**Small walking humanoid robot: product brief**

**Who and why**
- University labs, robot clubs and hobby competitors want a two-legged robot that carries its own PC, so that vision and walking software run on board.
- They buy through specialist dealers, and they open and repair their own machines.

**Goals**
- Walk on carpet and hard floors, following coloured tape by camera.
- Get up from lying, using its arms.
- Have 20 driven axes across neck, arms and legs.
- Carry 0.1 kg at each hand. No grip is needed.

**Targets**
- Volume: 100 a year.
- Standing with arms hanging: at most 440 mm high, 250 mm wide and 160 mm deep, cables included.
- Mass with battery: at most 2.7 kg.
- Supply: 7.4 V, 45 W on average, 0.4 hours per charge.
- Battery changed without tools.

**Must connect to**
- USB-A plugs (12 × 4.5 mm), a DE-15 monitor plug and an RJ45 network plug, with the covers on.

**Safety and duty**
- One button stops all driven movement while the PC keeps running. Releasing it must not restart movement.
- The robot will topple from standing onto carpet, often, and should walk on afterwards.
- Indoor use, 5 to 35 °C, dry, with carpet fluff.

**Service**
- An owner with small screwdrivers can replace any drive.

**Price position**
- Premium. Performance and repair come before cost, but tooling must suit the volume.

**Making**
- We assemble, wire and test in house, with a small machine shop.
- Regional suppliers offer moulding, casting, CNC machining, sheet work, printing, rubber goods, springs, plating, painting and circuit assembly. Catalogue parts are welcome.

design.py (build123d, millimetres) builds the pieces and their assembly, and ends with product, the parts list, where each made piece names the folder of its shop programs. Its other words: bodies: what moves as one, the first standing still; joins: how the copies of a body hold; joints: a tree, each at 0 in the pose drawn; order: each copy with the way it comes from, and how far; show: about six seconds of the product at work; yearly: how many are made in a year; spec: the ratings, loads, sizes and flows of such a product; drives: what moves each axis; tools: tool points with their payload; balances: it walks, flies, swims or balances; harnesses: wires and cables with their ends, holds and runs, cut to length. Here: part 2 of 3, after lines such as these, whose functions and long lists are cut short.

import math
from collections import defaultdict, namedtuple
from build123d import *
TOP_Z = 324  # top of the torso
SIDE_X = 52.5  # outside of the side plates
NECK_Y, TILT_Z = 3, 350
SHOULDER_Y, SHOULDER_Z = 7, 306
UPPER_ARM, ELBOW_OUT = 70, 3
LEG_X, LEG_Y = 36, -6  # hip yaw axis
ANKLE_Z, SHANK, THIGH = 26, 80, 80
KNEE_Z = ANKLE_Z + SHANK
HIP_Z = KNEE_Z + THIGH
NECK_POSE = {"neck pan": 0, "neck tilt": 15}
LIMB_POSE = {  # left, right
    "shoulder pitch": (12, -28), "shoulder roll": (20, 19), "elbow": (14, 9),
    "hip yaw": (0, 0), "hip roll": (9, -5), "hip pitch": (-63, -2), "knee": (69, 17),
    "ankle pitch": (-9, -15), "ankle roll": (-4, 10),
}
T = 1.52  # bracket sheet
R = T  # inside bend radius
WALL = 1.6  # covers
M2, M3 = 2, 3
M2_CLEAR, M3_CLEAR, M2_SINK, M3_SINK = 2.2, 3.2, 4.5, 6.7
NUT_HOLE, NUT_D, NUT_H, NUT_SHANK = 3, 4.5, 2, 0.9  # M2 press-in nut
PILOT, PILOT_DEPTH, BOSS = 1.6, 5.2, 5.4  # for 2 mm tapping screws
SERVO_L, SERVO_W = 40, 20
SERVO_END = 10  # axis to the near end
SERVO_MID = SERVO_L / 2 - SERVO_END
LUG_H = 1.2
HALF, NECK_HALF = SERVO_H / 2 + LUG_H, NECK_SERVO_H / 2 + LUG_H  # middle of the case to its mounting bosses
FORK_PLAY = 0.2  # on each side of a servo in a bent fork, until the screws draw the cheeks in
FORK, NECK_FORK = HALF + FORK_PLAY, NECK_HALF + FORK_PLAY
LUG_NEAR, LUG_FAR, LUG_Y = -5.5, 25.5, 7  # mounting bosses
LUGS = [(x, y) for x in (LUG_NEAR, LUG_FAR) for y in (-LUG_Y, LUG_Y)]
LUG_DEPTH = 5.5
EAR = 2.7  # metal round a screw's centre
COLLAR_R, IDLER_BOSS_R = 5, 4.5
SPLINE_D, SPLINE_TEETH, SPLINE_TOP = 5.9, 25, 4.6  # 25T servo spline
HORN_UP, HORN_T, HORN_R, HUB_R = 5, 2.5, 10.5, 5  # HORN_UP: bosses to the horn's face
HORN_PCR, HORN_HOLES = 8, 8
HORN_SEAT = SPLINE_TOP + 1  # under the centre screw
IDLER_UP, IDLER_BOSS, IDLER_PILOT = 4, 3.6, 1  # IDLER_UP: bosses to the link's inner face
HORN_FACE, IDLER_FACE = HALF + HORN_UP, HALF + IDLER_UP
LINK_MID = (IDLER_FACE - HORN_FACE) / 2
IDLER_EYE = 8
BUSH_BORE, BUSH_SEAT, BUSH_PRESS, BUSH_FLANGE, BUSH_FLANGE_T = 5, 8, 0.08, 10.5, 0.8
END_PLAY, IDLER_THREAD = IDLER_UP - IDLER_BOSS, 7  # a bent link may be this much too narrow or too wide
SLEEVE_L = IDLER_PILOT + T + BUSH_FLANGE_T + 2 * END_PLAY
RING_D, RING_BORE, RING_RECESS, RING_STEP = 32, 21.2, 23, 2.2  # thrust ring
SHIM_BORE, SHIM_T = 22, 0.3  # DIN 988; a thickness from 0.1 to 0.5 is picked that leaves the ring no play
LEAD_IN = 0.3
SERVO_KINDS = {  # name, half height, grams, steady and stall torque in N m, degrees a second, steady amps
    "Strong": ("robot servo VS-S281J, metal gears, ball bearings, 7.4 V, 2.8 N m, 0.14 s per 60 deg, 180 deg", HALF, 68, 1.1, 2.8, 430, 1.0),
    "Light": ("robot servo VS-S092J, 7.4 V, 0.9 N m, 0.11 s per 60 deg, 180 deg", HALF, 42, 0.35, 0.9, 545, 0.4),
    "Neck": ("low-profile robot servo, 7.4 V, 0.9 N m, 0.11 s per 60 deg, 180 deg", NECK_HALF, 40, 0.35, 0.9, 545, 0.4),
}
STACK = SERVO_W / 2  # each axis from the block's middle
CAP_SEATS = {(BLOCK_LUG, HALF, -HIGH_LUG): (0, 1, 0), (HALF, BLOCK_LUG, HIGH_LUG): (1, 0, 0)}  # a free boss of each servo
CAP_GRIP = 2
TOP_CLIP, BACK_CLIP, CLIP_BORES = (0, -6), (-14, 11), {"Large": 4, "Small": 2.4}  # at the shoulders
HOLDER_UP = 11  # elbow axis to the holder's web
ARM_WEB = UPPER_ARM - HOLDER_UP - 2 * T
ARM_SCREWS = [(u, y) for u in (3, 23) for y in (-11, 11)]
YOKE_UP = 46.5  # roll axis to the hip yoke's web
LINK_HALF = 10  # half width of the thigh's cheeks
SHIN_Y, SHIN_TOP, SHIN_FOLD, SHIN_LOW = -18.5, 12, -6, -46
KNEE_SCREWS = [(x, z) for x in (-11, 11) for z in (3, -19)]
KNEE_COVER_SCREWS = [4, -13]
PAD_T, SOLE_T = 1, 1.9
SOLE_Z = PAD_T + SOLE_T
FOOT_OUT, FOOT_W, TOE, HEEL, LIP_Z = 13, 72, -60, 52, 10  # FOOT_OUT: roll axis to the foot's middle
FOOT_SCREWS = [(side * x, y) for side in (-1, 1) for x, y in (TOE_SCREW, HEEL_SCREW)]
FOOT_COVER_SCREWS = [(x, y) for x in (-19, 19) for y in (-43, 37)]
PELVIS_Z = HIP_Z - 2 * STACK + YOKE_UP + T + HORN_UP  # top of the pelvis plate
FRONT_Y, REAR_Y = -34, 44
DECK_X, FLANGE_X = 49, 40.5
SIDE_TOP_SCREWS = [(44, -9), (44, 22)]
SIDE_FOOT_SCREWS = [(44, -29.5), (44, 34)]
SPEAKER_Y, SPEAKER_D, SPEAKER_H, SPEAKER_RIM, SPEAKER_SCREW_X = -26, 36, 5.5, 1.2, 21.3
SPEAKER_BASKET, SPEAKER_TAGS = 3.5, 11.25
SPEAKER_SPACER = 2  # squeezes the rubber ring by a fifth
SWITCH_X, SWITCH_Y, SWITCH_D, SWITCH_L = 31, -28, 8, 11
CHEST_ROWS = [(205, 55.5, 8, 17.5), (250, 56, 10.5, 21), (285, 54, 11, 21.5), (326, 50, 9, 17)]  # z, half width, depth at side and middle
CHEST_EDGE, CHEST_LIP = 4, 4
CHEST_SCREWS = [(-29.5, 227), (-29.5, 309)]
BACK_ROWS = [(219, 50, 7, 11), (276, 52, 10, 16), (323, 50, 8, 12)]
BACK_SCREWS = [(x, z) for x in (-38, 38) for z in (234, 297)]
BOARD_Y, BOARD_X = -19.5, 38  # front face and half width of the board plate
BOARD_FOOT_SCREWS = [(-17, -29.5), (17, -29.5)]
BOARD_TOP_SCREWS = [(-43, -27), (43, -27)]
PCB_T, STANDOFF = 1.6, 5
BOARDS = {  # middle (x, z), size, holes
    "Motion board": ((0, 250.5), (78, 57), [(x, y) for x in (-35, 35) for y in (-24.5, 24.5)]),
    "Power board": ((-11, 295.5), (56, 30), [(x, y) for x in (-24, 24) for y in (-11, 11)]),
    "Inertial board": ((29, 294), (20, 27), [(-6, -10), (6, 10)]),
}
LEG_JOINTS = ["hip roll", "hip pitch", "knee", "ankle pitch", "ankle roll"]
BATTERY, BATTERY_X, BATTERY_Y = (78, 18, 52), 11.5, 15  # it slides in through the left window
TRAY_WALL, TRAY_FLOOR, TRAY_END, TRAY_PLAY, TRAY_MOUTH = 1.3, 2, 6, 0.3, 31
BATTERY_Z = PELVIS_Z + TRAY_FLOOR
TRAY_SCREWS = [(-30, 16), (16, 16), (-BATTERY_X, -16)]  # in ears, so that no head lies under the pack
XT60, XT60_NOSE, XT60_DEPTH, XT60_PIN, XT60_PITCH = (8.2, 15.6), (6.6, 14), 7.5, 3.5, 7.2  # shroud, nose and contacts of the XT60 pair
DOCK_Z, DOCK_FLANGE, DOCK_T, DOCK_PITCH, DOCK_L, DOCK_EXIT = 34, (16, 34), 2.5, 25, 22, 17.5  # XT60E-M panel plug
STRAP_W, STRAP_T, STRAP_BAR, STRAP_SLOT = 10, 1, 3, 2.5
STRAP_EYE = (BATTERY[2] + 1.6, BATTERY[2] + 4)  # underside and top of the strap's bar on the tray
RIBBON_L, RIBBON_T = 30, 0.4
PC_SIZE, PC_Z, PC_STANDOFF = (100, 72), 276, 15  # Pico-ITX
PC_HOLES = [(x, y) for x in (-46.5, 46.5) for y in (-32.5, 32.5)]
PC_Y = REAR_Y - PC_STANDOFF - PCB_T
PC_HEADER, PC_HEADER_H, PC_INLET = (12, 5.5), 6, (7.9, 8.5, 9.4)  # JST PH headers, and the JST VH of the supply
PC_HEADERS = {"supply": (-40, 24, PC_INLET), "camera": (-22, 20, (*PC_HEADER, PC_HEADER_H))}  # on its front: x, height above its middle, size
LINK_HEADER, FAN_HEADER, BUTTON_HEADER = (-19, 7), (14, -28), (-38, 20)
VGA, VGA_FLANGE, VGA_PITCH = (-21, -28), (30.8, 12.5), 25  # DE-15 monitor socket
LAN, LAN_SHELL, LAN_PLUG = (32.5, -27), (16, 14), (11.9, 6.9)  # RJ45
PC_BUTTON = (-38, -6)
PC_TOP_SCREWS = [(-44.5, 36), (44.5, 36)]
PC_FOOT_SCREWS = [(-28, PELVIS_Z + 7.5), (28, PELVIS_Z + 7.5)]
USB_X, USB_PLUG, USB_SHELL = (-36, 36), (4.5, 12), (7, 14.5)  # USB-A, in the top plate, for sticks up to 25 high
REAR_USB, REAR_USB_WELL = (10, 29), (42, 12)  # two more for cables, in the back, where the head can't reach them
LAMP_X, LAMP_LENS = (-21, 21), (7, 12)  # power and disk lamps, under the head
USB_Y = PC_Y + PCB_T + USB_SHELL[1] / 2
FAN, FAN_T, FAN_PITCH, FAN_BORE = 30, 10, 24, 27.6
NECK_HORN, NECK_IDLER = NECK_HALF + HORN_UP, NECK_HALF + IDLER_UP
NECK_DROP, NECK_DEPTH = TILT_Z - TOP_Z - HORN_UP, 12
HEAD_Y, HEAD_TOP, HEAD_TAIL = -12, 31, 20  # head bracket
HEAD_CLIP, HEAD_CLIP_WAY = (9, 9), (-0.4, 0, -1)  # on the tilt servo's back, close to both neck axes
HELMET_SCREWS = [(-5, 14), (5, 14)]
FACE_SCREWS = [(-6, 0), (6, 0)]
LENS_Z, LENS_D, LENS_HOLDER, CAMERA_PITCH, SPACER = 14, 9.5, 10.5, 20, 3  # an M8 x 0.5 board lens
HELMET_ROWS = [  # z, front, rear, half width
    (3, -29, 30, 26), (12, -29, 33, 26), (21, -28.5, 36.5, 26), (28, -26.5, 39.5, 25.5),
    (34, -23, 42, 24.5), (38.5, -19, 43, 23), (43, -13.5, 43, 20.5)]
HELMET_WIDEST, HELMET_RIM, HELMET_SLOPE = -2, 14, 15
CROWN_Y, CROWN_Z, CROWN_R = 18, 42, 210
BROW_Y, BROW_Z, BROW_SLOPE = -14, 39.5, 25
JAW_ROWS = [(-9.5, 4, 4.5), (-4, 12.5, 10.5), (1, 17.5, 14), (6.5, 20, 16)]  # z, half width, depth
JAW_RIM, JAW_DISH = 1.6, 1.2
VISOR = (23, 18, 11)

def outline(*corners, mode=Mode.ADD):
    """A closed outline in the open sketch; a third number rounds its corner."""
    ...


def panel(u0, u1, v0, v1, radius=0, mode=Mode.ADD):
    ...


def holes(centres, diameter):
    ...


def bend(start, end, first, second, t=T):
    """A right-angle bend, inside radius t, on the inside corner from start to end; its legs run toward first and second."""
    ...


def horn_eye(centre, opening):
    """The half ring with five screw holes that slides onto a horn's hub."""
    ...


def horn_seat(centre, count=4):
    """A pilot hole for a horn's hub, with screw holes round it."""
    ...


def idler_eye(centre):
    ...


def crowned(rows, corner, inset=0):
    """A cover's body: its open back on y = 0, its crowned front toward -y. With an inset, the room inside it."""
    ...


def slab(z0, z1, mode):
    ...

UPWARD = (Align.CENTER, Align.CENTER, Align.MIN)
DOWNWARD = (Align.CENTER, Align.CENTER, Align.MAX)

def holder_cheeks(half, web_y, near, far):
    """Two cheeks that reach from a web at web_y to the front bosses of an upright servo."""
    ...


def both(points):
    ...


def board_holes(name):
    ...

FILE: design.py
def make_chest_cover():
    low, top, lug = CHEST_ROWS[0][0], CHEST_ROWS[-1][0], SIDE_X - T
    with BuildPart() as skin:
        add(crowned(CHEST_ROWS, CHEST_EDGE + 1.5))
        fillet([e for e in skin.edges().group_by(Axis.Z)[-1] if e.center().Y < -0.1], CHEST_EDGE)
    with BuildPart() as cover:
        add(skin.part)
        with BuildPart(mode=Mode.SUBTRACT) as room:
            add(crowned(CHEST_ROWS, CHEST_EDGE + 1.5, WALL))
            slab(TOP_Z + 0.1, top + 1, Mode.SUBTRACT)
            fillet([e for e in room.edges().group_by(Axis.Z)[-1] if e.center().Y < WALL - 0.1], CHEST_EDGE - WALL)
            slab(low - 1, low + WALL, Mode.SUBTRACT)
        with BuildSketch(Plane.XY.offset(low)):  # the hips turn behind the lower rim
            panel(-lug, lug, -6.5, 8, 4)
        extrude(amount=2 * WALL, mode=Mode.SUBTRACT)
        with BuildSketch(Plane.XY.offset(top)):  # lip over the grille
            outline((-26, -1), (26, -1), (19, CHEST_LIP, 4), (-19, CHEST_LIP, 4))
        extrude(amount=TOP_Z + 0.1 - top)
        with Locations(*[(x, y - FRONT_Y, top) for x, y in both([(SWITCH_X, SWITCH_Y)])]):
            Cylinder(9, 6, mode=Mode.SUBTRACT)  # scallops round the buttons
        with BuildPart():  # lugs inside the side plates
            with Locations(*[(side * (lug - 3.25), -10, z) for _, z in CHEST_SCREWS for side in (-1, 1)]):
                Box(6.5, 20, 6)
            add(crowned(CHEST_ROWS, CHEST_EDGE + 1.5, WALL / 2), mode=Mode.INTERSECT)
        for y, z in CHEST_SCREWS:
            for side in (-1, 1):
                with BuildSketch(Plane.YZ.offset(side * lug)):
                    outline((-2, z - 3), (y - FRONT_Y + 3, z - 3, 2), (y - FRONT_Y + 3, z + 3, 2), (-2, z + 3))
                    holes([(y - FRONT_Y, z)], PILOT)
                extrude(amount=-side * 6.5)
    return cover.part


def make_back_cover():
    low, top = BACK_ROWS[0][0], BACK_ROWS[-1][0]
    wells = [Location((x, 0, z), (90, 0, 0)) for x, z in BACK_SCREWS]

    def ports(wall):
        """Wells for the monitor plug's hood, the LAN plug with a fingertip on its latch, the PC's button and two USB plugs."""
        with BuildSketch(Plane.XZ, mode=Mode.PRIVATE) as mouths:
            for (x, z), rise, width, height, corner in ((VGA, 0, 35, 17, 2), (LAN, 5, 17, 26, 2), (PC_BUTTON, 0, 16, 17, 7.5),
                                                        ((0, REAR_USB[1]), 0, *REAR_USB_WELL, 2)):
                with Locations((-x, PC_Z + z + rise)):
                    RectangleRounded(width + 2 * wall, height + 2 * wall, corner + wall)
        return mouths.sketch

    with BuildPart() as cover:
        add(crowned(BACK_ROWS, 5))
        fillet([e for e in cover.faces().filter_by(Plane.XY).edges() if e.center().Y < -0.1], 2.5)
        with BuildPart(mode=Mode.SUBTRACT):
            add(crowned(BACK_ROWS, 5, WALL))
            slab(low + WALL + 0.4, top - WALL - 0.4, Mode.INTERSECT)
            with Locations(*wells):
                Cylinder(4.2, 40, mode=Mode.SUBTRACT)
            extrude(ports(WALL), amount=20, both=True, mode=Mode.SUBTRACT)
        extrude(ports(0), amount=20, mode=Mode.SUBTRACT)
        with Locations(*wells):
            Cylinder(1.2, 40, mode=Mode.SUBTRACT)
            with Locations((0, 0, 2)):
                Cylinder(2.6, 20, align=UPWARD, mode=Mode.SUBTRACT)
        with BuildSketch(Plane.XZ):  # the fan's inlet
            with Locations((0, PC_Z)), GridLocations(0, 5, 1, 7):
                SlotOverall(43, 3)
        extrude(amount=20, mode=Mode.SUBTRACT)
    return cover.part


def bare_board(name):
    _, size, centres = BOARDS[name]
    with BuildPart() as board:
        with BuildSketch():
            Rectangle(*size)
            holes(centres, M2_CLEAR)
        extrude(amount=PCB_T)
    return board.part


def make_motion_board():
    return bare_board("Motion board")


def make_power_board():
    return bare_board("Power board")


def make_inertial_board():
    return bare_board("Inertial board")


# ======== Neck and head
def make_neck_yoke():
    low = R - NECK_DROP
    with BuildPart() as yoke:
        with BuildSketch(Plane.XY.offset(-NECK_DROP)):
            panel(R - NECK_IDLER, NECK_HORN - R, -NECK_DEPTH, NECK_DEPTH)
            horn_seat((0, 0), HORN_HOLES)
        extrude(amount=-T)
        with BuildSketch(Plane.YZ.offset(NECK_HORN)):
            outline((-NECK_DEPTH, low), (NECK_DEPTH, low), (LINK_HALF, 0), (-LINK_HALF, 0))
            horn_eye((0, 0), 90)
        extrude(amount=T)
        with BuildSketch(Plane.YZ.offset(-NECK_IDLER)):
            outline((-NECK_DEPTH, low), (NECK_DEPTH, low), (IDLER_EYE - 0.5, 0), (0.5 - IDLER_EYE, 0))
            idler_eye((0, 0))
        extrude(amount=-T)
        for x, inward in ((NECK_HORN, -1), (-NECK_IDLER, 1)):
            bend((x, -NECK_DEPTH, -NECK_DROP), (x, NECK_DEPTH, -NECK_DROP), (inward, 0, 0), (0, 0, 1))
    return yoke.part


def make_head_bracket():
    flat, low, high, half = NECK_FORK - R, LUG_NEAR - EAR, LUG_FAR + EAR, 9
    with BuildPart() as bracket:
        with BuildSketch(Plane.XZ.offset(-HEAD_Y)):
            panel(-flat, flat, low, high)
            panel(-half, half, 0, HEAD_TOP - R)
            holes(both([(CAMERA_PITCH / 2, LENS_Z)]), NUT_HOLE)
            holes(FACE_SCREWS, M2_CLEAR)
        extrude(amount=T)
        holder_cheeks(NECK_FORK, HEAD_Y, LUG_NEAR, LUG_FAR)
        with BuildSketch(Plane.XY.offset(HEAD_TOP)):
            outline((-half, HEAD_Y + R), (half, HEAD_Y + R), (half, HEAD_TAIL, 5), (-half, HEAD_TAIL, 5))
            holes(HELMET_SCREWS, M2_CLEAR)
        extrude(amount=T)
        bend((-half, HEAD_Y, HEAD_TOP), (half, HEAD_Y, HEAD_TOP), (0, 1, 0), (0, 0, -1))
    return bracket.part


def helmet_body(inset):
    """Egg-shaped in plan, full at the brow and pointed at the tail, under a shallow crown."""
    with BuildPart() as body:
        for z, front, rear, half in HELMET_ROWS:
            widest = max(HELMET_WIDEST, front + 16)
            points = []
            for k in range(20):
                s, c = math.sin(k * math.pi / 10), math.cos(k * math.pi / 10)
                reach, fullness = (rear - inset - widest, 1.85) if c > 0 else (widest - front - inset, 2.5)
                points.append(((half - inset) * math.copysign(abs(s) ** (2 / fullness), s), widest + reach * math.copysign(abs(c) ** (2 / fullness), c)))
            with BuildSketch(Plane.XY.offset(z - inset / 3)):
                with BuildLine():
                    add(Edge.make_spline([Vector(p) for p in points], periodic=True, parameters=list(range(21))))
                make_face()
        loft()
        with Locations(Location((0, CROWN_Y, CROWN_Z - CROWN_R), (0, 90, 0))):
            Sphere(CROWN_R - inset, mode=Mode.INTERSECT)
        split(bisect_by=Plane(Location((0, BROW_Y, BROW_Z), (BROW_SLOPE, 0, 0))).offset(-inset), keep=Keep.BOTTOM)
    return body.part


def make_helmet():
    seat = HEAD_TOP + T
    with BuildPart() as helmet:
        add(helmet_body(0))
        crown, brow = helmet.faces().filter_by(GeomType.SPHERE)[0], helmet.faces().filter_by(GeomType.PLANE).sort_by(Axis.Z)[-1]
        fillet(crown.edges() + brow.edges(), 3)
        with BuildPart(mode=Mode.SUBTRACT):
            add(helmet_body(WALL))
            with Locations(*[(x, y, seat) for x, y in HELMET_SCREWS]):
                Cylinder(BOSS / 2, 20, align=UPWARD, mode=Mode.SUBTRACT)
        split(bisect_by=Plane(Location((0, 0, HELMET_RIM), (-HELMET_SLOPE, 0, 0))))
        with Locations(*[(x, y, seat) for x, y in HELMET_SCREWS]):
            Cylinder(PILOT / 2, PILOT_DEPTH, align=UPWARD, mode=Mode.SUBTRACT)
    return helmet.part


def make_face_piece():
    top, half, depth = VISOR
    with BuildPart() as face:
        for z, wide, deep in JAW_ROWS:
            with BuildSketch(Plane.XY.offset(z)):
                Ellipse(deep, wide, rotation=90)
        loft()
        with BuildSketch(Plane.XY.offset(z)):  # the ledge is dished inside a rim
            Ellipse(deep - JAW_RIM, wide - JAW_RIM, rotation=90)
        extrude(amount=-JAW_DISH, mode=Mode.SUBTRACT)
        fillet(face.faces().sort_by(Axis.Z)[-1].edges(), 0.6)
        with BuildSketch(Plane.XY.offset(z - JAW_DISH)):
            Ellipse(half, depth)
        extrude(amount=top + JAW_DISH - z)
        with BuildPart(mode=Mode.SUBTRACT):  # the camera's room
            with BuildSketch(Plane.XY.offset(3.5)):
                Ellipse(half - WALL, depth - WALL)
            extrude(amount=top)
        split(bisect_by=Plane.XZ)
        with Locations(Location((0, 0, LENS_Z), (90, 0, 0))):
            Cylinder(LENS_D / 2 + 0.5, 2 * depth + 2, mode=Mode.SUBTRACT)
        with Locations(*[Location((x, 0, z), (-90, 0, 0)) for x, z in FACE_SCREWS]):
            Hole(PILOT / 2, PILOT_DEPTH)
    return face.part


# ======== Bought units
def servo_case(half):
    top = half - LUG_H
    with BuildPart() as case:
        with Locations((SERVO_MID, 0)):
            Box(SERVO_L, SERVO_W, 2 * top)
        fillet(case.edges().filter_by(Axis.Z), 1.5)
        chamfer(case.faces().filter_by(Plane.XY).edges(), 0.6)
        with BuildSketch(Plane.XY.offset(top - 10), Plane.XY.offset(7 - top)):  # seams of gear cover and floor
            with Locations((SERVO_MID, 0)):
                Rectangle(SERVO_L + 1, SERVO_W + 1)
                RectangleRounded(SERVO_L - 0.6, SERVO_W - 0.6, 1.2, mode=Mode.SUBTRACT)
        extrude(amount=0.3, mode=Mode.SUBTRACT)
        with Locations((16, 0, top)):
            Box(10, 16, 0.4, mode=Mode.SUBTRACT)  # label recess
        with Locations((-SERVO_END, 0, 5 - top), (SERVO_L - SERVO_END - 2.5, 0, -top)):
            Box(1.6, 4.2, 1.6, mode=Mode.SUBTRACT)  # the lead is laid out of either notch
        with BuildPart() as bosses:
            with Locations(*LUGS):
                Cylinder(2.3, 2 * half)
            chamfer(bosses.edges().filter_by(GeomType.CIRCLE), LEAD_IN)
        Cylinder(COLLAR_R, half + 1.5, align=UPWARD)
        Cylinder(IDLER_BOSS_R, half + IDLER_BOSS, align=DOWNWARD)
        with Locations(*[(x, y, end * half) for x, y in LUGS for end in (-1, 1)]):
            Cylinder(M2 / 2, 2 * LUG_DEPTH, mode=Mode.SUBTRACT)
        with Locations((0, 0, half - 10)):
            Cylinder(SPLINE_D / 2 + 0.03, 20, align=UPWARD, mode=Mode.SUBTRACT)
        with Locations((0, 0, -half - IDLER_BOSS)):
            Cylinder(BUSH_BORE / 2, IDLER_PILOT, align=UPWARD, mode=Mode.SUBTRACT)
            Cylinder(M3 / 2, IDLER_PILOT + IDLER_THREAD, align=UPWARD, mode=Mode.SUBTRACT)
    return case.part


def make_servo_case():
    return servo_case(HALF)


def make_neck_servo_case():
    return servo_case(NECK_HALF)


def spline_section():
    step = math.pi / SPLINE_TEETH
    radii = [SPLINE_D / 2 - 0.02 - 0.28 * (k % 2) for k in range(2 * SPLINE_TEETH)]
    Polygon(*[(r * math.cos(k * step), r * math.sin(k * step)) for k, r in enumerate(radii)], align=None)


def make_servo_output():
    """z = 0 is the face of the case's mounting bosses, as for the horn."""
    with BuildPart() as output:
        with Locations((0, 0, -10)):
            Cylinder(SPLINE_D / 2, 11.6, align=UPWARD)
        with BuildSketch():
            spline_section()
        extrude(amount=SPLINE_TOP)
        with Locations((0, 0, SPLINE_TOP)):
            Hole(M3 / 2, 6)
    return output.part


def make_servo_horn():
    with BuildPart() as horn:
        with Locations((0, 0, HORN_UP)):
            Cylinder(HORN_R, HORN_T, align=DOWNWARD)
            Cylinder(4.2, HORN_T + 0.7, align=DOWNWARD)
            Cylinder(HUB_R, 2, align=UPWARD)
        chamfer(horn.edges().group_by(Axis.Z)[-1], 0.4)
        with BuildSketch():
            spline_section()
        extrude(amount=SPLINE_TOP, mode=Mode.SUBTRACT)
        with Locations((0, 0, HORN_UP + 2)):
            CounterBoreHole(M3_CLEAR / 2, 3.1, HORN_UP + 2 - HORN_SEAT)
        with PolarLocations(HORN_PCR, HORN_HOLES):
            Hole(M2 / 2)
    return horn.part


def cross_recess(top):
    with Locations(Location((0, 0, top)), Location((0, 0, top), 90)):
        Box(1.8, 0.45, 1, mode=Mode.SUBTRACT)


def make_low_head_screw(length):
    with BuildPart() as screw:
        Cone(1.75, 1.55, 0.6, align=UPWARD)
        Cylinder(M2 / 2, length, align=DOWNWARD)
        cross_recess(0.6)
    return screw.part


def make_tapping_screw():
    with BuildPart() as screw:
        with BuildSketch(Plane.XZ):
            Polygon((0, -6), (0.2, -6), (1, -4.4), (1, 0), (1.9, 0), (1.9, 0.9), (1.3, 1.4), (0, 1.4), align=None)
        revolve()
        cross_recess(1.4)
    return screw.part


def make_countersunk_screw(length, d=M2, head=M2_SINK):
    with BuildPart() as screw:
        with BuildSketch(Plane.XZ):
            Polygon((0, -length), (d / 2, -length), (d / 2, (d - head) / 2), (head / 2, 0), (0, 0), align=None)
        revolve()
        cross_recess(0)
    return screw.part


def make_button_screw(length):
    with BuildPart() as screw:
        with BuildSketch(Plane.XZ):
            with BuildLine():
                Polyline((1.15, 1.65), (0, 1.65), (0, -length), (M3 / 2, -length), (M3 / 2, 0), (2.85, 0), (2.85, 0.25))
                RadiusArc((2.85, 0.25), (1.15, 1.65), -3.4)
            make_face()
        revolve()
        with BuildSketch(Plane.XY.offset(0.6)):
            RegularPolygon(1, 6, major_radius=False)
        extrude(amount=2, mode=Mode.SUBTRACT)
    return screw.part


def make_standoff(thread, flats, length):
    with BuildPart() as standoff:
        Cylinder(0.59 * flats, length, align=UPWARD)
        chamfer(standoff.edges().filter_by(GeomType.CIRCLE), 0.08 * flats)
        with BuildSketch():
            RegularPolygon(flats / 2, 6, major_radius=False, rotation=30)
        extrude(amount=length, mode=Mode.INTERSECT)
        Hole(thread / 2)
    return standoff.part


def make_cable_clip(bore):
    with BuildPart() as clip:
        Box(8, 8, 1, align=UPWARD)
        with BuildSketch(Plane.YZ), Locations((0, 1 + bore / 2)):
            Circle(bore / 2 + 0.8)
            Circle(bore / 2, mode=Mode.SUBTRACT)
            Rectangle(bore / 4, bore, align=(Align.CENTER, Align.MIN), mode=Mode.SUBTRACT)
        extrude(amount=2, both=True)
    return clip.part


def make_press_nut(height):
    with BuildPart() as nut:
        Cylinder(NUT_D / 2, height, align=UPWARD)
        chamfer(nut.edges().group_by(Axis.Z)[-1], LEAD_IN)
        Cylinder(NUT_HOLE / 2 + 0.04, NUT_SHANK, align=DOWNWARD)
        Hole(M2 / 2)
    return nut.part


def make_thrust_shim():
    with BuildPart() as shim:
        Cylinder(RING_D / 2, SHIM_T, align=UPWARD)
        Hole(SHIM_BORE / 2)
    return shim.part


def make_speaker_spacer():
    with BuildPart() as spacer:
        Cylinder(2, SPEAKER_SPACER, align=UPWARD)
        Hole(M2_CLEAR / 2)
    return spacer.part


def make_camera():
    with BuildPart() as camera:
        with BuildSketch():
            RectangleRounded(CAMERA_PITCH + 6, 16, 2)
            holes(both([(CAMERA_PITCH / 2, 0)]), M2_CLEAR)
        extrude(amount=1)
        Box(LENS_HOLDER, LENS_HOLDER, 4, align=UPWARD)
        Cylinder(LENS_D / 2, 8.5, align=UPWARD)  # holder with its M8 x 0.5 lens
        with Locations((0, 0, 8.5)):
            Cone(1.5, 3.5, 1, align=DOWNWARD, mode=Mode.SUBTRACT)
    return camera.part


def make_speaker():
    rim, gasket, floor = SPEAKER_D / 2, -0.7, -SPEAKER_BASKET
    with BuildPart() as speaker:
        with BuildSketch(Plane.XZ):  # gasket and pressed basket
            Polygon((0, floor + 0.5), (14.5, floor + 0.5), (14.8, gasket), (15.6, gasket), (15.6, 0), (rim, 0), (rim, -SPEAKER_RIM),
                    (15.3, -SPEAKER_RIM), (14.9, floor), (0, floor), align=None)
        revolve()
        with PolarLocations(SPEAKER_TAGS, 6):
            Hole(1.5)
        with BuildSketch(Plane.XZ):  # cone and dome
            curve = [(15.6, gasket), (14.8, gasket), (13.5, -0.45), (12.3, gasket), (5.8, -2.4), (2.9, -1.3), (0, -1)]
            Polygon(*curve, *[(r, z + 0.25) for r, z in reversed(curve)], align=None)
        revolve()
        with Locations((0, 0, floor)):
            Cylinder(8, SPEAKER_H + floor, align=DOWNWARD)  # magnet
            with Locations((0, -SPEAKER_TAGS)):
                Box(6, 5.9, 0.6, align=DOWNWARD)  # solder tags
        fillet(speaker.edges().group_by(Axis.Z)[0], 0.5)
    return speaker.part


def make_switch_body():
    with BuildPart() as switch:
        Cylinder(4.9, 4.5, align=UPWARD)
        fillet(switch.edges().group_by(Axis.Z)[-1], 0.8)
        with Locations((0, 0, 2)):
            Torus(4.9, 0.3, mode=Mode.SUBTRACT)
        Cylinder(SWITCH_D / 2, SWITCH_L, align=DOWNWARD)
        with Locations((0, 0, 1)):
            Cylinder(3.55, 5, align=UPWARD, mode=Mode.SUBTRACT)
    return switch.part


def make_switch_button():
    with BuildPart() as button:
        with Locations((0, 0, 1)):
            Cylinder(3.5, 6, align=UPWARD)
        fillet(button.edges().group_by(Axis.Z)[-1], 1)
    return button.part


def make_nut(thread, flats, height, turn=0):
    with BuildPart() as nut:
        with BuildSketch():
            RegularPolygon(flats / 2, 6, major_radius=False, rotation=turn)
            Circle(thread / 2, mode=Mode.SUBTRACT)
        extrude(amount=height)
    return nut.part


def xt60_section(width, length):
    """Two corners are cut off, so that the poles can't be swapped."""
    x, y = width / 2, length / 2
    outline((-x, y), (-x, 2.2 - y), (2.2 - x, -y), (x - 2.2, -y), (x, 2.2 - y), (x, y))


def make_battery():
    length, thick, height = BATTERY
    with BuildPart() as battery:
        Box(length, thick, height, align=UPWARD)
        fillet(battery.edges().filter_by(Axis.X), 3)
        chamfer(battery.faces().filter_by(Plane.YZ).edges(), 1)
        with BuildSketch(Plane.YZ.offset(-length / 2)), Locations((0, DOCK_Z)):
            xt60_section(*XT60_NOSE)
        extrude(amount=-XT60_DEPTH)
        chamfer(battery.faces().sort_by(Axis.X)[0].edges(), 0.6)
        with BuildSketch(Plane.YZ.offset(-length / 2)), Locations((0, DOCK_Z)), GridLocations(0, XT60_PITCH, 1, 2):
            Circle(XT60_PIN / 2)
        extrude(amount=-XT60_DEPTH, mode=Mode.SUBTRACT)
    return battery.part


def make_battery_ribbon():
    """It is rooted in line with the plug, and folds down under the strap."""
    with BuildPart() as ribbon:
        with BuildSketch(Plane.YZ.offset(BATTERY[0] / 2)):
            panel(-STRAP_W / 2 - 1, STRAP_W / 2 + 1, DOCK_Z - RIBBON_L, DOCK_Z + 4, 2)
        extrude(amount=RIBBON_T)
    return ribbon.part


def make_battery_plug():
    """z = 0 is the flange's face toward the pack."""
    contact = make_battery_plug_contact()
    with BuildPart() as plug:
        with BuildSketch():
            RectangleRounded(*DOCK_FLANGE, 4)
        extrude(amount=-DOCK_T)
        with BuildSketch():  # body, and the cap over its solder cups
            RectangleRounded(XT60[0] + 2, XT60[1] + 2, 1)
        extrude(amount=-DOCK_L)
        with BuildSketch():
            xt60_section(XT60_NOSE[0] + 0.1, XT60_NOSE[1] + 0.1)
        extrude(amount=-XT60_DEPTH - 0.5, mode=Mode.SUBTRACT)
        with GridLocations(0, XT60_PITCH, 1, 2):
            add(contact, mode=Mode.SUBTRACT)
        with GridLocations(0, DOCK_PITCH, 1, 2):
            CounterSinkHole(M3_CLEAR / 2, M3_SINK / 2, counter_sink_angle=90)
    return plug.part


def make_battery_plug_contact():
    with BuildPart() as contact:
        with Locations((0, 0, -XT60_DEPTH - 0.5)):
            Cylinder(XT60_PIN / 2, XT60_DEPTH - 0.5, align=UPWARD)
            Cylinder(2.2, 10, align=DOWNWARD)  # solder cup
        fillet(contact.edges().group_by(Axis.Z)[-1], 1)
    return contact.part


def make_battery_strap():
    """One half hangs on the tray and one on the pelvis; they lap over the pack's end, in the open window."""
    face, height, edge = BATTERY[0] / 2 + RIBBON_T, BATTERY[2], DECK_X - BATTERY_X
    with BuildPart() as strap:
        with BuildSketch(Plane.XZ):
            outline((edge, -TRAY_FLOOR), (edge + STRAP_T, -TRAY_FLOOR - 0.5), (face + STRAP_T, 0), (face + STRAP_T, height + STRAP_T, 1.5),
                    (TRAY_MOUTH, STRAP_EYE[0]), (TRAY_MOUTH, STRAP_EYE[0] - STRAP_T), (face - 3, height), (face, height, 0.5), (face, 0))
            panel(face, face + 2 * STRAP_T, 8, height - 8, 0.5)
            for x, z0, z1 in ((TRAY_MOUTH, *STRAP_EYE), (edge, -TRAY_FLOOR - T, -TRAY_FLOOR)):
                panel(x - STRAP_BAR - STRAP_T, x + STRAP_T, z0 - STRAP_T, z1 + STRAP_T, STRAP_T)
                panel(x - STRAP_BAR, x, z0, z1, mode=Mode.SUBTRACT)
        extrude(amount=STRAP_W / 2, both=True)
    return strap.part


def make_pc_board():
    """Its parts face +z, which is the robot's rear; its x is the robot's -x."""
    with BuildPart() as board:
        with BuildSketch():
            RectangleRounded(*PC_SIZE, 2)
            holes(PC_HOLES, M3_CLEAR)
        extrude(amount=PCB_T)
        with Locations((-11, 0, PCB_T), (12, 0, PCB_T)):
            Box(18, 18, 2, align=UPWARD)  # processor and chip set
        with Locations((-39, 3, PCB_T)):
            Box(12, 28, 5, align=UPWARD)  # flash disk
        for x, y, size in PC_HEADERS.values():
            with Locations((-x, y)):
                Box(*size, align=DOWNWARD)
        with Locations(*[(-x, y, PCB_T) for x, y in (FAN_HEADER, BUTTON_HEADER)], Location((-LINK_HEADER[0], LINK_HEADER[1], -PC_HEADER_H), 90)):
            Box(*PC_HEADER, PC_HEADER_H, align=UPWARD)
    return board.part


def make_pc_monitor_socket():
    """It stands on the board, with its flange in the PC plate."""
    flange = PC_STANDOFF + T
    with BuildPart() as socket:
        with BuildSketch():
            RectangleRounded(*VGA_FLANGE, 1)
        extrude(amount=flange)
        with BuildSketch(Plane.XY.offset(flange)) as shell:
            Trapezoid(16.9, 7.9, 80, rotation=180)
            fillet(shell.vertices(), 2.4)
            with Locations((0.6, 2), (-0.6, 0), (0.6, -2)), GridLocations(2.3, 0, 5, 1):
                Circle(0.55, mode=Mode.SUBTRACT)
            with GridLocations(VGA_PITCH, 0, 2, 1):  # jack posts
                RegularPolygon(2.4, 6, major_radius=False)
                Circle(1.2, mode=Mode.SUBTRACT)
        extrude(amount=6)
    return socket.part


def make_pc_lan_socket():
    mouth = PC_STANDOFF + T
    with BuildPart() as socket:
        Box(*LAN_SHELL, mouth, align=UPWARD)
        with BuildSketch(Plane.XY.offset(mouth)), Locations((0, -1.5)):
            Rectangle(*LAN_PLUG)
            Rectangle(6.2, 6.5, align=(Align.CENTER, Align.MIN))  # for the latch
        extrude(amount=-13, mode=Mode.SUBTRACT)
    return socket.part


def make_pc_socket(length=19):
    """z = 0 is the mouth."""
    with BuildPart() as socket:
        Box(*USB_SHELL, length, align=DOWNWARD)
        Box(USB_PLUG[0] - 0.04, USB_PLUG[1], 9, align=DOWNWARD, mode=Mode.SUBTRACT)
    return socket.part


def make_pc_rear_socket():
    """It stands on the board, with its mouth in the PC plate."""
    return make_pc_socket(PC_STANDOFF + T)


def make_pc_lamp():
    """A light guide on the board's edge; z = 0 is its lens, under a window of the top plate."""
    with BuildPart() as lamp:
        Box(*LAMP_LENS, 3, align=DOWNWARD)
        fillet(lamp.edges().group_by(Axis.Z)[-1], 1)
        with Locations((0, -USB_SHELL[1] / 2, -2)):
            Box(3, 6, 14, align=(Align.CENTER, Align.MIN, Align.MAX))
    return lamp.part


def make_pc_heat_sink():
    with BuildPart() as sink:
        Box(56, 37, 2.5, align=UPWARD)
        with GridLocations(0, 4, 1, 10):
            Box(56, 1, 11, align=UPWARD)
    return sink.part


def make_wireless_stick():
    with BuildPart() as stick:
        with Locations((0, 0, 3)):
            Box(8, 15, 15, align=UPWARD)
        fillet(stick.edges(), 1.4)
        with Locations((0, 0, 3)):
            Box(*USB_PLUG, 12, align=DOWNWARD)
    return stick.part


def make_fan_frame():
    with BuildPart() as frame:
        with BuildSketch():
            RectangleRounded(FAN, FAN, 2.5)
            Circle(FAN_BORE / 2, mode=Mode.SUBTRACT)
            with GridLocations(FAN_PITCH, FAN_PITCH, 2, 2):
                Circle(M3_CLEAR / 2, mode=Mode.SUBTRACT)
        extrude(amount=FAN_T)
        Cylinder(8, 1.8, align=UPWARD)
        with PolarLocations(10.8, 3, -90):
            Box(7, 3, 1.8, align=UPWARD)
    return frame.part


def make_fan_rotor():
    with BuildPart() as rotor:
        with Locations((0, 0, 1.8)):
            Cylinder(7.8, 7.5, align=UPWARD)
        with Locations((0, 0, 5.8)), PolarLocations(9.6, 7):
            Box(6.4, 8, 0.7, rotation=(40, 0, 0))
    return rotor.part


# ======== Axes and pose
class Site(namedtuple("Site", "origin side up", defaults=(1, 1))):
    """Where a sub-assembly stands in the upright robot; side -1 is the right-hand one, up -1 is turned over."""

    def way(self, x, y, z):
        return Vector(self.side * x, y, self.up * z)

    def point(self, x=0, y=0, z=0):
        return Vector(self.origin) + self.way(x, y, z)

    def frame(self, at, z, x=(0, 1, 0)):
        return Plane(self.point(*at), x_dir=self.way(*x), z_dir=self.way(*z)).location

    def place(self, *at):
        return Pos(self.point(*at)) * Rot(Y=90 - 90 * self.up)


SIDES = {"left": 1, "right": -1}
SITES = {"torso": Site((0, 0, 0)), "neck": Site((0, NECK_Y, TILT_Z)), "head": Site((0, NECK_Y, TILT_Z))}
AXES = {  # carried by, moves, point, direction, range from upright; the ranges are the controller's limits
    "neck pan": ("torso", "neck", Vector(0, NECK_Y, TOP_Z + HORN_UP), (0, 0, 1), (-80, 80)),
    "neck tilt": ("neck", "head", SITES["head"].point(), (1, 0, 0), (-25, 50)),
}

for hand, k in SIDES.items():
    roll_x, arm_y, roll_z = SIDE_X + HORN_FACE - SERVO_MID, SHOULDER_Y + SERVO_MID, SHOULDER_Z - 2 * STACK
    origins = {
        "shoulder": (SIDE_X + HORN_FACE, arm_y, SHOULDER_Z - STACK),
        "upper arm": (roll_x, arm_y, roll_z),
        "hand": (roll_x + ELBOW_OUT, arm_y, roll_z - UPPER_ARM),
        "hip yoke": (LEG_X - SERVO_MID, LEG_Y, HIP_Z - 2 * STACK),
        "hip": (LEG_X, LEG_Y, HIP_Z - STACK),
        "thigh": (LEG_X, LEG_Y - SERVO_MID, HIP_Z),
        "shank": (LEG_X, LEG_Y - SERVO_MID, KNEE_Z),
        "ankle": (LEG_X, LEG_Y, ANKLE_Z + STACK),
        "foot": (LEG_X - SERVO_MID, LEG_Y, ANKLE_Z + 2 * STACK),
    }
    SITES |= {f"{hand} {link}": Site((k * x, y, z), k, -1 if link == "ankle" else 1) for link, (x, y, z) in origins.items()}
    for axis_name, parent, link, shift, direction, travel in (
        ("shoulder pitch", None, "shoulder", (-HALF, -SERVO_MID, STACK), (1, 0, 0), (-90, 90)),
        ("shoulder roll", "shoulder", "upper arm", (), (0, -k, 0), (-10, 120)),
        ("elbow", "upper arm", "hand", (), (0, k, 0), (0, 110)),
        ("hip yaw", None, "hip yoke", (SERVO_MID, 0, YOKE_UP + T), (0, 0, k), (-30, 30)),
        ("hip roll", "hip yoke", "hip", (-SERVO_MID, 0, -STACK), (0, -k, 0), (-15, 45)),
        ("hip pitch", "hip", "thigh", (), (1, 0, 0), (-100, 30)),
        ("knee", "thigh", "shank", (), (1, 0, 0), (0, 130)),
        ("ankle pitch", "shank", "ankle", (0, -SERVO_MID, STACK), (1, 0, 0), (-60, 60)),
        ("ankle roll", "ankle", "foot", (), (0, -k, 0), (-25, 25)),
    ):
        AXES[f"{hand} {axis_name}"] = (f"{hand} {parent}" if parent else "torso", f"{hand} {link}", SITES[f"{hand} {link}"].point(*shift), direction, travel)
# Limbs can reach one another: for these axes to run their whole range, the others first stand so.
# A hanging arm meets the thigh under 0 of roll; the motions swing it past the hip at 19 or more, outside the leg's loops.
CLEAR_FIRST = {"left hip roll": {"left hip pitch": 0, "left knee": 15, "left shoulder roll": 80, "right hip roll": 8, "right hip pitch": -65, "right knee": 70}}
for hand in SIDES:
    CLEAR_FIRST |= {f"{hand} elbow": {f"{hand} shoulder roll": 70}, f"{hand} shoulder roll": {f"{hand} shoulder pitch": -85},
                    f"{hand} knee": {f"{hand} hip pitch": -75, f"{hand} ankle pitch": -55}}

POSE = NECK_POSE | {f"{hand} {name}": angle for name, pair in LIMB_POSE.items() for hand, angle in zip(SIDES, pair)}
BENT = {"torso": Location()}
for axis_name, (parent, link, centre, direction, _) in AXES.items():
    BENT[link] = BENT[parent] * Location(centre, direction, POSE[axis_name]) * Pos(-centre)
POSED = {link: BENT["right foot"].inverse() * move for link, move in BENT.items()}


def spot(body, point):
    return [round(v, 4) for v in (POSED[body] * Pos(point)).position]


def heading(body, way):
    return [round(v, 6) for v in (POSED[body] * Pos(Vector(way).normalized())).position - POSED[body].position]


# ======== Copies, in the order of assembly
PLACES, BODIES, SERVOS, LINKS, CLIPS, ORDER, JOINS = defaultdict(list), {link: [] for link in POSED}, {}, {}, {}, [], []
CLOSED = {}  # the last screw of each joint
Servo = namedtuple("Servo", "kind half at body driven case output")
FLIP = Rot(X=180)
UP, DOWN, FRONT, REAR = (0, 0, 1), (0, 0, -1), (0, -1, 0), (0, 1, 0)


def facing(way, *points):
    return [Plane(p, x_dir=(0, 1, 0) if Vector(way).X else (1, 0, 0), z_dir=way).location for p in points]


def under_deck(points):
    return facing(DOWN, *[(x, y, TOP_Z - 2 * T) for x, y in points])


def over_pelvis(points):
    return facing(UP, *[(x, y, PELVIS_Z + T) for x, y in points])


def copy_of(piece, body, at):
    PLACES[piece].append(POSED[body] * at)
    BODIES[body].append(f"{piece}-{len(PLACES[piece])}")
    return BODIES[body][-1]


def bring(steps, names, body, way, travel):
    steps.append({"put": names, "from": heading(body, way), "travel": travel})


def hook(steps, names, first, then):
    """It leaves its place by a short move that clears a hub or lip, and then by a long one."""
    steps.append({"put": names, "path": [[9 * v for v in first], [70 * v for v in then]]})


def put(steps, piece, body, at, way=None, travel=30, nuts=(), nut="Press nut"):
    """One copy, with its nuts pressed in beforehand; it comes along its own z unless a way is given."""
    name = copy_of(piece, body, at)
    pressing = [{"put": [name]}]
    JOINS.extend([put(pressing, nut, body, seat, travel=15), name, "press"] for seat in nuts)
    bring(steps, aside(f"{name} with nuts", pressing) if nuts else [name], body, at.z_axis.direction if way is None else way, travel)
    return name


def screw(steps, piece, body, places):
    bring(steps, [copy_of(piece, body, at) for at in places], body, places[0].z_axis.direction, 15)


def aside(name, steps):
    ORDER.append({"group": name, "steps": steps})
    return [f"@{name}"]


def put_servo(steps, joint, kind, body, at, way):
    half = NECK_HALF if kind == "Neck" else HALF
    driven = next(link for link in AXES[joint][:2] if link != body)
    parts = [copy_of(f"{kind} servo", body, at), copy_of(f"{kind} servo output", driven, at * Pos(Z=half))]
    SERVOS[joint] = Servo(kind, half, at, body, driven, *parts)
    bring(steps, parts, body, way, 50)


def screw_servo(steps, joint, top, bottom=(), play=0):
    """Screws into the bosses of the output side and of the floor that lie toward any of the ways given."""
    servo = SERVOS[joint]
    for ways, end, turn in ((top, 1, Rot()), (bottom, -1, FLIP)):
        places = [servo.at * Pos(x, y, end * (servo.half + play + T)) * turn for x, y in LUGS]
        chosen = [p for p in places if any(all((p.position - q.position).dot(Vector(w)) > -0.1 for q in places) for w in ways)]
        if chosen:
            screw(steps, "Servo screw", servo.body, chosen)


def put_horn(steps, joint):
    servo = SERVOS[joint]
    in_leg = joint.split(maxsplit=1)[1] in ("hip yaw", *LEG_JOINTS)
    put(steps, "Bright servo horn" if in_leg else "Servo horn", servo.driven, servo.at * Pos(Z=servo.half), travel=12)
    screw(steps, "Button screw", servo.driven, [servo.at * Pos(Z=servo.half + HORN_SEAT)])


def screw_horn(steps, joint, opening=None):
    """Five screws in a half ring that is open toward opening, or four in a closed seat."""
    servo = SERVOS[joint]
    face = servo.at * Pos(Z=servo.half + HORN_UP + T)
    places = [face * Rot(Z=360 / HORN_HOLES * k) * Pos(X=HORN_PCR) for k in range(HORN_HOLES)]
    screw(steps, "Horn screw", servo.driven, places[1::2] if opening is None else [p for p in places if (p.position - face.position).dot(Vector(opening)) < 0.1])


def close_joint(steps, joint, opening):
    """Screws a link to its horn, and gives its other cheek the idler bearing."""
    servo = SERVOS[joint]
    screw_horn(steps, joint, opening)
    floor = servo.at * FLIP * Pos(Z=servo.half)
    JOINS.append([put(steps, "Idler bush", servo.driven, floor * Pos(Z=IDLER_UP + T), travel=10), LINKS[servo.driven], "press"])
    put(steps, "Idler sleeve", servo.body, floor * Pos(Z=IDLER_BOSS - IDLER_PILOT), travel=10)
    screw(steps, "Idler screw", servo.body, [floor * Pos(Z=IDLER_BOSS - IDLER_PILOT + SLEEVE_L)])
    CLOSED[joint] = BODIES[servo.body][-1]


def cross_block(body, roll_kind, back):
    site, steps, pitch, roll = SITES[body], [], f"{body} pitch", f"{body} roll"
    up, down = site.way(*UP), site.way(*DOWN)
    put(steps, "Cross front" if site.side == site.up else "Cross front mirrored", body, site.place())
    put_servo(steps, pitch, "Strong", body, site.frame((0, -SERVO_MID, STACK), (-1, 0, 0)), REAR)
    put_servo(steps, roll, roll_kind, body, site.frame((-SERVO_MID, 0, -STACK), FRONT, (1, 0, 0)), REAR)
    LINKS[body] = put(steps, back, body, site.place(), REAR)
    screw_servo(steps, pitch, [down], [down, FRONT], FORK_PLAY)
    screw_servo(steps, roll, [up], [up])
    put_horn(steps, pitch)
    put_horn(steps, roll)
    return aside(f"{body} block", steps)


def build_side(hand):
    shoulder, steps = f"{hand} shoulder", []
    site = SITES[shoulder]
    bring(steps, cross_block(shoulder, "Light", "Cross back"), shoulder, UP, 30)
    for size, seat, at in (("Large", SERVOS[f"{shoulder} pitch"].case, site.place(*TOP_CLIP, SERVO_W)),
                           ("Small", LINKS[shoulder], site.frame((BACK_CLIP[0], HALF + T, BACK_CLIP[1]), REAR, UP))):
        CLIPS[hand, size] = put(steps, f"{size} cable clip", shoulder, at)
        JOINS.append([CLIPS[hand, size], seat, "glue"])
    nuts = under_deck([(site.side * x, y) for x, y in SIDE_TOP_SCREWS]) + over_pelvis([(site.side * x, y) for x, y in SIDE_FOOT_SCREWS])
    put(steps, f"{hand.capitalize()} side plate", "torso", Location(), site.way(-1, 0, 0), nuts=nuts)
    screw_horn(steps, f"{shoulder} pitch")
    return aside(f"{hand} side", steps)


def build_arm(hand):
    upper, palm, elbow = (f"{hand} {name}" for name in ("upper arm", "hand", "elbow"))
    site, name, steps = SITES[palm], hand.capitalize(), []
    LINKS[upper] = put(steps, f"{name} upper arm", upper, SITES[upper].place(), nuts=[SITES[upper].place(u, y, -ARM_WEB) for u, y in ARM_SCREWS])
    put(steps, "Elbow holder", upper, site.frame((), UP, (1, 0, 0)), DOWN)
    screw(steps, "Frame screw", upper, facing(DOWN, *[site.point(u - ELBOW_OUT, y, HOLDER_UP) for u, y in ARM_SCREWS]))
    put_servo(steps, elbow, "Light", upper, site.frame((), FRONT, (1, 0, 0)), DOWN)
    screw_servo(steps, elbow, [UP], [UP], FORK_PLAY)
    put_horn(steps, elbow)
    opening = site.way(-1, 0, 1)
    LINKS[palm] = put(steps, f"{name} hand", palm, site.place(), -opening, 60)
    close_joint(steps, elbow, opening)
    return aside(f"{hand} arm", steps)


def build_foot(hand):
    foot, steps = f"{hand} foot", []
    floor = Pos(SITES[foot].point(FOOT_OUT, 0, -ANKLE_Z - 2 * STACK))
    sole = put(steps, "Sole plate", foot, floor)
    LINKS[foot] = put(steps, f"{hand.capitalize()} foot bracket", foot, SITES[foot].place(), nuts=[floor * Pos(x, y, SOLE_Z + T) for x, y in FOOT_SCREWS])
    screw(steps, "Sole screw", foot, [floor * Pos(x, y, PAD_T) * FLIP for x, y in FOOT_SCREWS])
    put(steps, "Foot cover", foot, floor * Pos(Z=SOLE_Z), travel=60)
    screw(steps, "Sole tapping screw", foot, [floor * Pos(x, y, PAD_T) * FLIP for x, y in FOOT_COVER_SCREWS])
    JOINS.append([put(steps, "Sole pad", foot, floor, DOWN), sole, "glue"])
    return aside(foot, steps)


def build_shank(hand):
    shank, knee, steps = f"{hand} shank", f"{hand} knee", []
    site = SITES[shank]
    LINKS[shank] = put(steps, f"{hand.capitalize()} shank", shank, site.place(), nuts=facing(FRONT, *[site.point(x, SHIN_Y - T, z) for x, z in KNEE_SCREWS]))
    put(steps, "Knee holder", shank, site.place(), REAR, 40)
    screw(steps, "Frame screw", shank, facing(REAR, *[site.point(x, SHIN_Y + T, z) for x, z in KNEE_SCREWS]))
    put(steps, "Knee cover", shank, site.place(LINK_MID, SHIN_Y - T), FRONT)
    screw(steps, "Tapping screw", shank, facing(REAR, *[site.point(LINK_MID, SHIN_Y, z) for z in KNEE_COVER_SCREWS]))
    put_servo(steps, knee, "Strong", shank, site.frame((), (-1, 0, 0), DOWN), REAR)
    screw_servo(steps, knee, [FRONT], [FRONT], FORK_PLAY)
    put_horn(steps, knee)
    return aside(shank, steps)


def build_ankle(hand):
    ankle, foot, steps = f"{hand} ankle", f"{hand} foot", []
    opening = SITES[foot].way(-1, 0, 1)
    bring(steps, cross_block(ankle, "Strong", f"{hand.capitalize()} ankle back"), ankle, UP, 30)
    hook(steps, build_foot(hand), heading(foot, -opening), heading(foot, DOWN))
    close_joint(steps, f"{ankle} roll", opening)
    return aside(ankle, steps)


def build_leg(hand):
    hip, thigh, shank, steps = f"{hand} hip", f"{hand} thigh", f"{hand} shank", []
    bring(steps, cross_block(hip, "Strong", f"{hand.capitalize()} hip back"), hip, UP, 30)
    LINKS[thigh] = put(steps, f"{hand.capitalize()} thigh", thigh, SITES[thigh].place(), DOWN, 60)
    close_joint(steps, f"{hip} pitch", UP)
    bring(steps, build_shank(hand), thigh, DOWN, 60)
    close_joint(steps, f"{hand} knee", DOWN)
    bring(steps, build_ankle(hand), shank, DOWN, 60)
    close_joint(steps, f"{hand} ankle pitch", DOWN)
    return aside(f"{hand} leg", steps)


def build_head():
    site, steps, front = SITES["head"], [], HEAD_Y - T
    eyes = [x for x, _ in both([(CAMERA_PITCH / 2, 0)])]
    LINKS["head"] = put(steps, "Head bracket", "head", site.place(), nuts=facing(FRONT, *[site.point(x, front, LENS_Z) for x in eyes]), nut="Camera spacer")
    put(steps, "Camera", "head", *facing(FRONT, site.point(0, front - SPACER, LENS_Z)))
    screw(steps, "Board screw", "head", facing(FRONT, *[site.point(x, front - SPACER - 1, LENS_Z) for x in eyes]))
    put(steps, "Face piece", "head", site.place(0, front), FRONT)
    screw(steps, "Tapping screw", "head", facing(REAR, *[site.point(x, HEAD_Y, z) for x, z in FACE_SCREWS]))
    put_servo(steps, "neck tilt", "Neck", "head", site.frame((), (1, 0, 0), UP), REAR)
    screw_servo(steps, "neck tilt", [FRONT], [FRONT], FORK_PLAY)
    put_horn(steps, "neck tilt")
    CLIPS["head"] = put(steps, "Large cable clip", "head", site.frame((HEAD_CLIP[0], SERVO_W / 2, HEAD_CLIP[1]), REAR, HEAD_CLIP_WAY))
    JOINS.append([CLIPS["head"], SERVOS["neck tilt"].case, "glue"])
    put(steps, "Helmet", "head", site.place(), travel=40)
    screw(steps, "Tapping screw", "head", facing(DOWN, *[site.point(x, y, HEAD_TOP) for x, y in HELMET_SCREWS]))
    return aside("head", steps)


def put_switch(steps, name, at):
    bring(steps, [copy_of(f"{name} {part}", "torso", at) for part in ("body", "button")], "torso", at.z_axis.direction, 20)
    put(steps, "Switch nut", "torso", at * Pos(Z=-T) * FLIP)


def build_deck():
    steps, under = [], TOP_Z - T
    plate = put(steps, "Top plate", "torso", Location())
    ears, clamp = both([(SPEAKER_SCREW_X, SPEAKER_Y)]), under - SPEAKER_SPACER
    JOINS.append([put(steps, "Speaker ring", "torso", Pos(0, SPEAKER_Y, under), DOWN), plate, "glue"])
    put(steps, "Speaker", "torso", Pos(0, SPEAKER_Y, clamp + SPEAKER_RIM), DOWN)
    screw(steps, "Speaker spacer", "torso", facing(DOWN, *[(x, y, under) for x, y in ears]))
    put(steps, "Speaker clamp", "torso", Pos(0, SPEAKER_Y, clamp), DOWN, nuts=facing(DOWN, *[(x, y, clamp - T) for x, y in ears]))
    screw(steps, "Speaker screw", "torso", [Pos(x, y, TOP_Z) for x, y in ears])
    for x, y in both([(SWITCH_X, SWITCH_Y)]):
        put_switch(steps, "Switch", Pos(x, y, TOP_Z))
    put_servo(steps, "neck pan", "Neck", "torso", Pos(0, NECK_Y, under - NECK_HALF), DOWN)
    screw_servo(steps, "neck pan", [FRONT, REAR])
    put_horn(steps, "neck pan")
    LINKS["neck"] = put(steps, "Neck yoke", "neck", SITES["neck"].place())
    screw_horn(steps, "neck pan")
    return aside("deck", steps)


def build_board_plate():
    steps = []
    put(steps, "Board plate", "torso", Location(), nuts=under_deck(BOARD_TOP_SCREWS) + over_pelvis(BOARD_FOOT_SCREWS))
    for name, ((x, z), _, _) in BOARDS.items():
        feet = facing(FRONT, *[(u, BOARD_Y, v) for u, v in board_holes(name)])
        screw(steps, "Short screw", "torso", [at * Pos(Z=-T) * FLIP for at in feet])
        screw(steps, "Board standoff", "torso", feet)
        put(steps, name, "torso", *facing(FRONT, (x, BOARD_Y - STANDOFF, z)), (0, -2, 1) if name == "Motion board" else FRONT)
        screw(steps, "Board screw", "torso", [at * Pos(Z=STANDOFF + PCB_T) for at in feet])
    return aside("boards", steps)


def build_pc():
    steps, board = [], Plane((0, PC_Y, PC_Z), x_dir=(-1, 0, 0), z_dir=REAR).location
    fan, = facing(REAR, (0, REAR_Y + T, PC_Z))
    feet = facing(FRONT, *[(x, REAR_Y, PC_Z + z) for x, z in PC_HOLES])
    corners = [fan * at for at in GridLocations(FAN_PITCH, FAN_PITCH, 2, 2)]
    put(steps, "PC plate", "torso", Location(), nuts=under_deck(PC_TOP_SCREWS) + facing(FRONT, *[(x, REAR_Y, z) for x, z in BACK_SCREWS]))
    bring(steps, [copy_of(piece, "torso", fan) for piece in ("Fan frame", "Fan rotor")], "torso", REAR, 20)
    screw(steps, "Fan screw", "torso", [at * Pos(Z=-T) * FLIP for at in corners])
    screw(steps, "Fan nut", "torso", [at * Pos(Z=FAN_T) for at in corners])
    put_switch(steps, "PC switch", *facing(REAR, (PC_BUTTON[0], REAR_Y + T, PC_Z + PC_BUTTON[1])))
    screw(steps, "Button screw", "torso", [at * Pos(Z=-T) * FLIP for at in feet])
    screw(steps, "PC standoff", "torso", feet)
    unit = [copy_of("PC board", "torso", board), copy_of("PC heat sink", "torso", board * Pos(Z=PCB_T + 2))]
    unit += [copy_of(f"PC {name} socket", "torso", board * Pos(-x, y, PCB_T)) for name, (x, y) in (("monitor", VGA), ("LAN", LAN))]
    unit += [copy_of("PC rear socket", "torso", board * Location((-x, y, PCB_T + PC_STANDOFF + T), 90)) for x, y in both([REAR_USB])]
    unit += [copy_of(piece, "torso", Pos(x, USB_Y, TOP_Z - T - 0.2)) for piece, row in (("PC socket", USB_X), ("PC lamp", LAMP_X)) for x in row]
    bring(steps, unit, "torso", FRONT, 30)
    screw(steps, "Button screw", "torso", [at * Pos(Z=PC_STANDOFF + PCB_T) for at in feet])
    return aside("PC", steps)


def build_tray(at):
    steps, dock = [], at * Plane.YZ.offset(-BATTERY[0] / 2).location * Pos(Y=DOCK_Z)
    ears = [dock * place for place in GridLocations(0, DOCK_PITCH, 1, 2)]
    put(steps, "Battery tray", "torso", at)
    contacts = [copy_of("Battery plug contact", "torso", dock * place) for place in GridLocations(0, XT60_PITCH, 1, 2)]
    bring(steps, [copy_of("Battery plug", "torso", dock), *contacts], "torso", (1, 0, 0), 100)
    bring(steps, [copy_of("Plug screw", "torso", ear) for ear in ears], "torso", (1, 0, 0), 90)
    return aside("tray", steps)


def build_robot():
    steps = ORDER

    def from_below(points):
        screw(steps, "Frame screw", "torso", facing(DOWN, *[(x, y, PELVIS_Z - T) for x, y in points]))

    def from_above(points):
        screw(steps, "Frame screw", "torso", [Pos(x, y, TOP_Z) for x, y in points])

    tray = Pos(BATTERY_X, BATTERY_Y, BATTERY_Z)
    nuts = [tray * Pos(x, y, -TRAY_FLOOR - T) * FLIP for x, y in TRAY_SCREWS] + facing(FRONT, *[(x, REAR_Y - T, z) for x, z in PC_FOOT_SCREWS])
    put(steps, "Pelvis plate", "torso", Location(), nuts=nuts)
    for hand, k in SIDES.items():
        yaw = f"{hand} hip yaw"
        put_servo(steps, yaw, "Strong", "torso", Site((k * LEG_X, LEG_Y, PELVIS_Z + HALF), k).frame((), DOWN, (-1, 0, 0)), UP)
        screw_servo(steps, yaw, [FRONT, REAR])
        put_horn(steps, yaw)
    bring(steps, build_tray(tray), "torso", UP, 50)
    screw(steps, "Frame screw", "torso", [tray * Pos(x, y, WALL - TRAY_FLOOR) for x, y in TRAY_SCREWS])
    bring(steps, build_board_plate(), "torso", FRONT, 40)
    from_below(BOARD_FOOT_SCREWS)
    for hand, k in SIDES.items():
        bring(steps, build_side(hand), "torso", (k, 0, 0), 40)
        from_below([(k * x, y) for x, y in SIDE_FOOT_SCREWS])
    bring(steps, build_deck(), "torso", UP, 60)
    from_above(both(SIDE_TOP_SCREWS) + BOARD_TOP_SCREWS)
    for hand in SIDES:
        yoke = f"{hand} hip yoke"
        seat = SITES[yoke].place(SERVO_MID, 0, YOKE_UP + T)
        put(steps, "Thrust ring", yoke, seat * Pos(Z=SHIM_T), DOWN)  # trapped round the horn, free to creep
        put(steps, "Thrust shim", yoke, seat, DOWN)
        LINKS[yoke] = put(steps, f"{hand.capitalize()} hip yoke", yoke, SITES[yoke].place(), DOWN)
        screw_horn(steps, f"{hand} hip yaw")
    for hand in SIDES:
        yoke = f"{hand} hip yoke"
        opening = SITES[yoke].way(-1, 0, -1)
        hook(steps, build_leg(hand), heading(yoke, opening), heading(f"{hand} hip", DOWN))
        close_joint(steps, f"{hand} hip roll", opening)
    bring(steps, build_head(), "neck", UP, 40)
    close_joint(steps, "neck tilt", UP)
    bring(steps, build_pc(), "torso", REAR, 45)
    from_above(PC_TOP_SCREWS)
    screw(steps, "Frame screw", "torso", facing(REAR, *[(x, REAR_Y + T, z) for x, z in PC_FOOT_SCREWS]))
    stick = put(steps, "Wireless stick", "torso", Pos(USB_X[0], USB_Y, TOP_Z - T - 0.2))
    JOINS.append([stick, "PC socket-1", "press"])  # only plugged in, and held by the socket's springs
    put(steps, "Back cover", "torso", Pos(Y=REAR_Y + T) * Rot(Z=180), REAR)
    screw(steps, "Frame screw", "torso", facing(REAR, *[(x, REAR_Y + T + 2, z) for x, z in BACK_SCREWS]))
    pack = [copy_of(piece, "torso", tray) for piece in ("Battery", "Battery ribbon")]
    bring(steps, pack, "torso", (1, 0, 0), 90)  # later packs go in the same way, under the raised left arm
    strap = copy_of("Battery strap", "torso", tray)
    steps.append({"put": [strap], "in_place": "tied"})  # its halves hang on their bars from the start, and are only closed here
    JOINS.extend([[*pack, "glue"], [strap, "Battery tray-1", "tie"], [strap, "Pelvis plate-1", "tie"]])
    for hand in SIDES:
        upper = f"{hand} upper arm"
        opening = SITES[upper].way(-1, 0, 1)
        bring(steps, build_arm(hand), upper, -opening, 70)
        close_joint(steps, f"{hand} shoulder roll", opening)
    put(steps, "Chest cover", "torso", Pos(Y=FRONT_Y), FRONT, 40)
    for hand, k in SIDES.items():
        shoulder = f"{hand} shoulder"
        screw(steps, "Tapping screw", "torso", facing((k, 0, 0), *[(k * SIDE_X, y, z) for y, z in CHEST_SCREWS]))
        put(steps, f"{hand.capitalize()} shoulder cap", shoulder, SITES[shoulder].place(), (k, 0, 1), 50)
        for seat, way in CAP_SEATS.items():
            screw(steps, "Servo screw", shoulder, [SITES[shoulder].frame(seat, way, UP) * Pos(Z=CAP_GRIP)])


build_robot()


# ======== Wiring
# Rails: BAT 7.4 V from the pack, 19.7 A with every drive at its rated torque and every USB socket loaded, 25 A blade fuse; the main switch ramps it up as VBAT.
#   VSERVO, 16.4 A: from VBAT, while the stop switch is closed and the motion board's start latch is set.
#     The stop cuts all 20 drives at once, clears the latch and interrupts the controller, which ends motion and pulses; PC and controller stay on.
#     Releasing it starts nothing. On a command from the PC the controller sets the latch, reads the rail and wakes the limp servos one by one.
#     Each servo holds its motor, driver and potentiometer, and has one three-wire lead to its socket. There are no brakes.
#     Each socket has a self-resetting fuse that opens on a jam: strong, holds 1.6 A, trips at 2.8 of a 2.9 A stall; light, 0.5 A, 1.0 of 1.2 A.
#     In the warm torso the fuses hold and trip at three quarters of that.
#   VLOGIC 7.4 V, 1 A fuse: the motion board's 3.3 V for controller, supervisor, start latch, speaker and inertial board.
#   PC_5V, 4.1 A from the 5 A converter, 5 A fuse, 10 A contacts: the PC, and from the PC its fan, the camera, the wireless stick and three
#     USB devices. The PC's own button shuts it down.
VOLTS, LOGIC_AMPS = 7.4, 0.2
PC_AMPS = 2.6 + 3 * 0.5  # with a device in each free USB socket
SERVO_AMPS = {joint: SERVO_KINDS[servo.kind][-1] for joint, servo in SERVOS.items()}
RAIL_AMPS = sum(SERVO_AMPS.values())
PACK_AMPS = round(RAIL_AMPS + LOGIC_AMPS + 5 * PC_AMPS / (0.9 * VOLTS), 1)
HARNESSES = []
OUT, IN = (1, 0, 0), (-1, 0, 0)
FRAME_BUILT = CLOSED["neck tilt"]
USB_CORES = {"VBUS": "red", "USB_DM": "white", "USB_DP": "green", "GND": "black"}


def servo_nets(joint):
    pulse = joint.upper().replace(" ", "_")
    return ["GND", f"V_{pulse}", pulse]
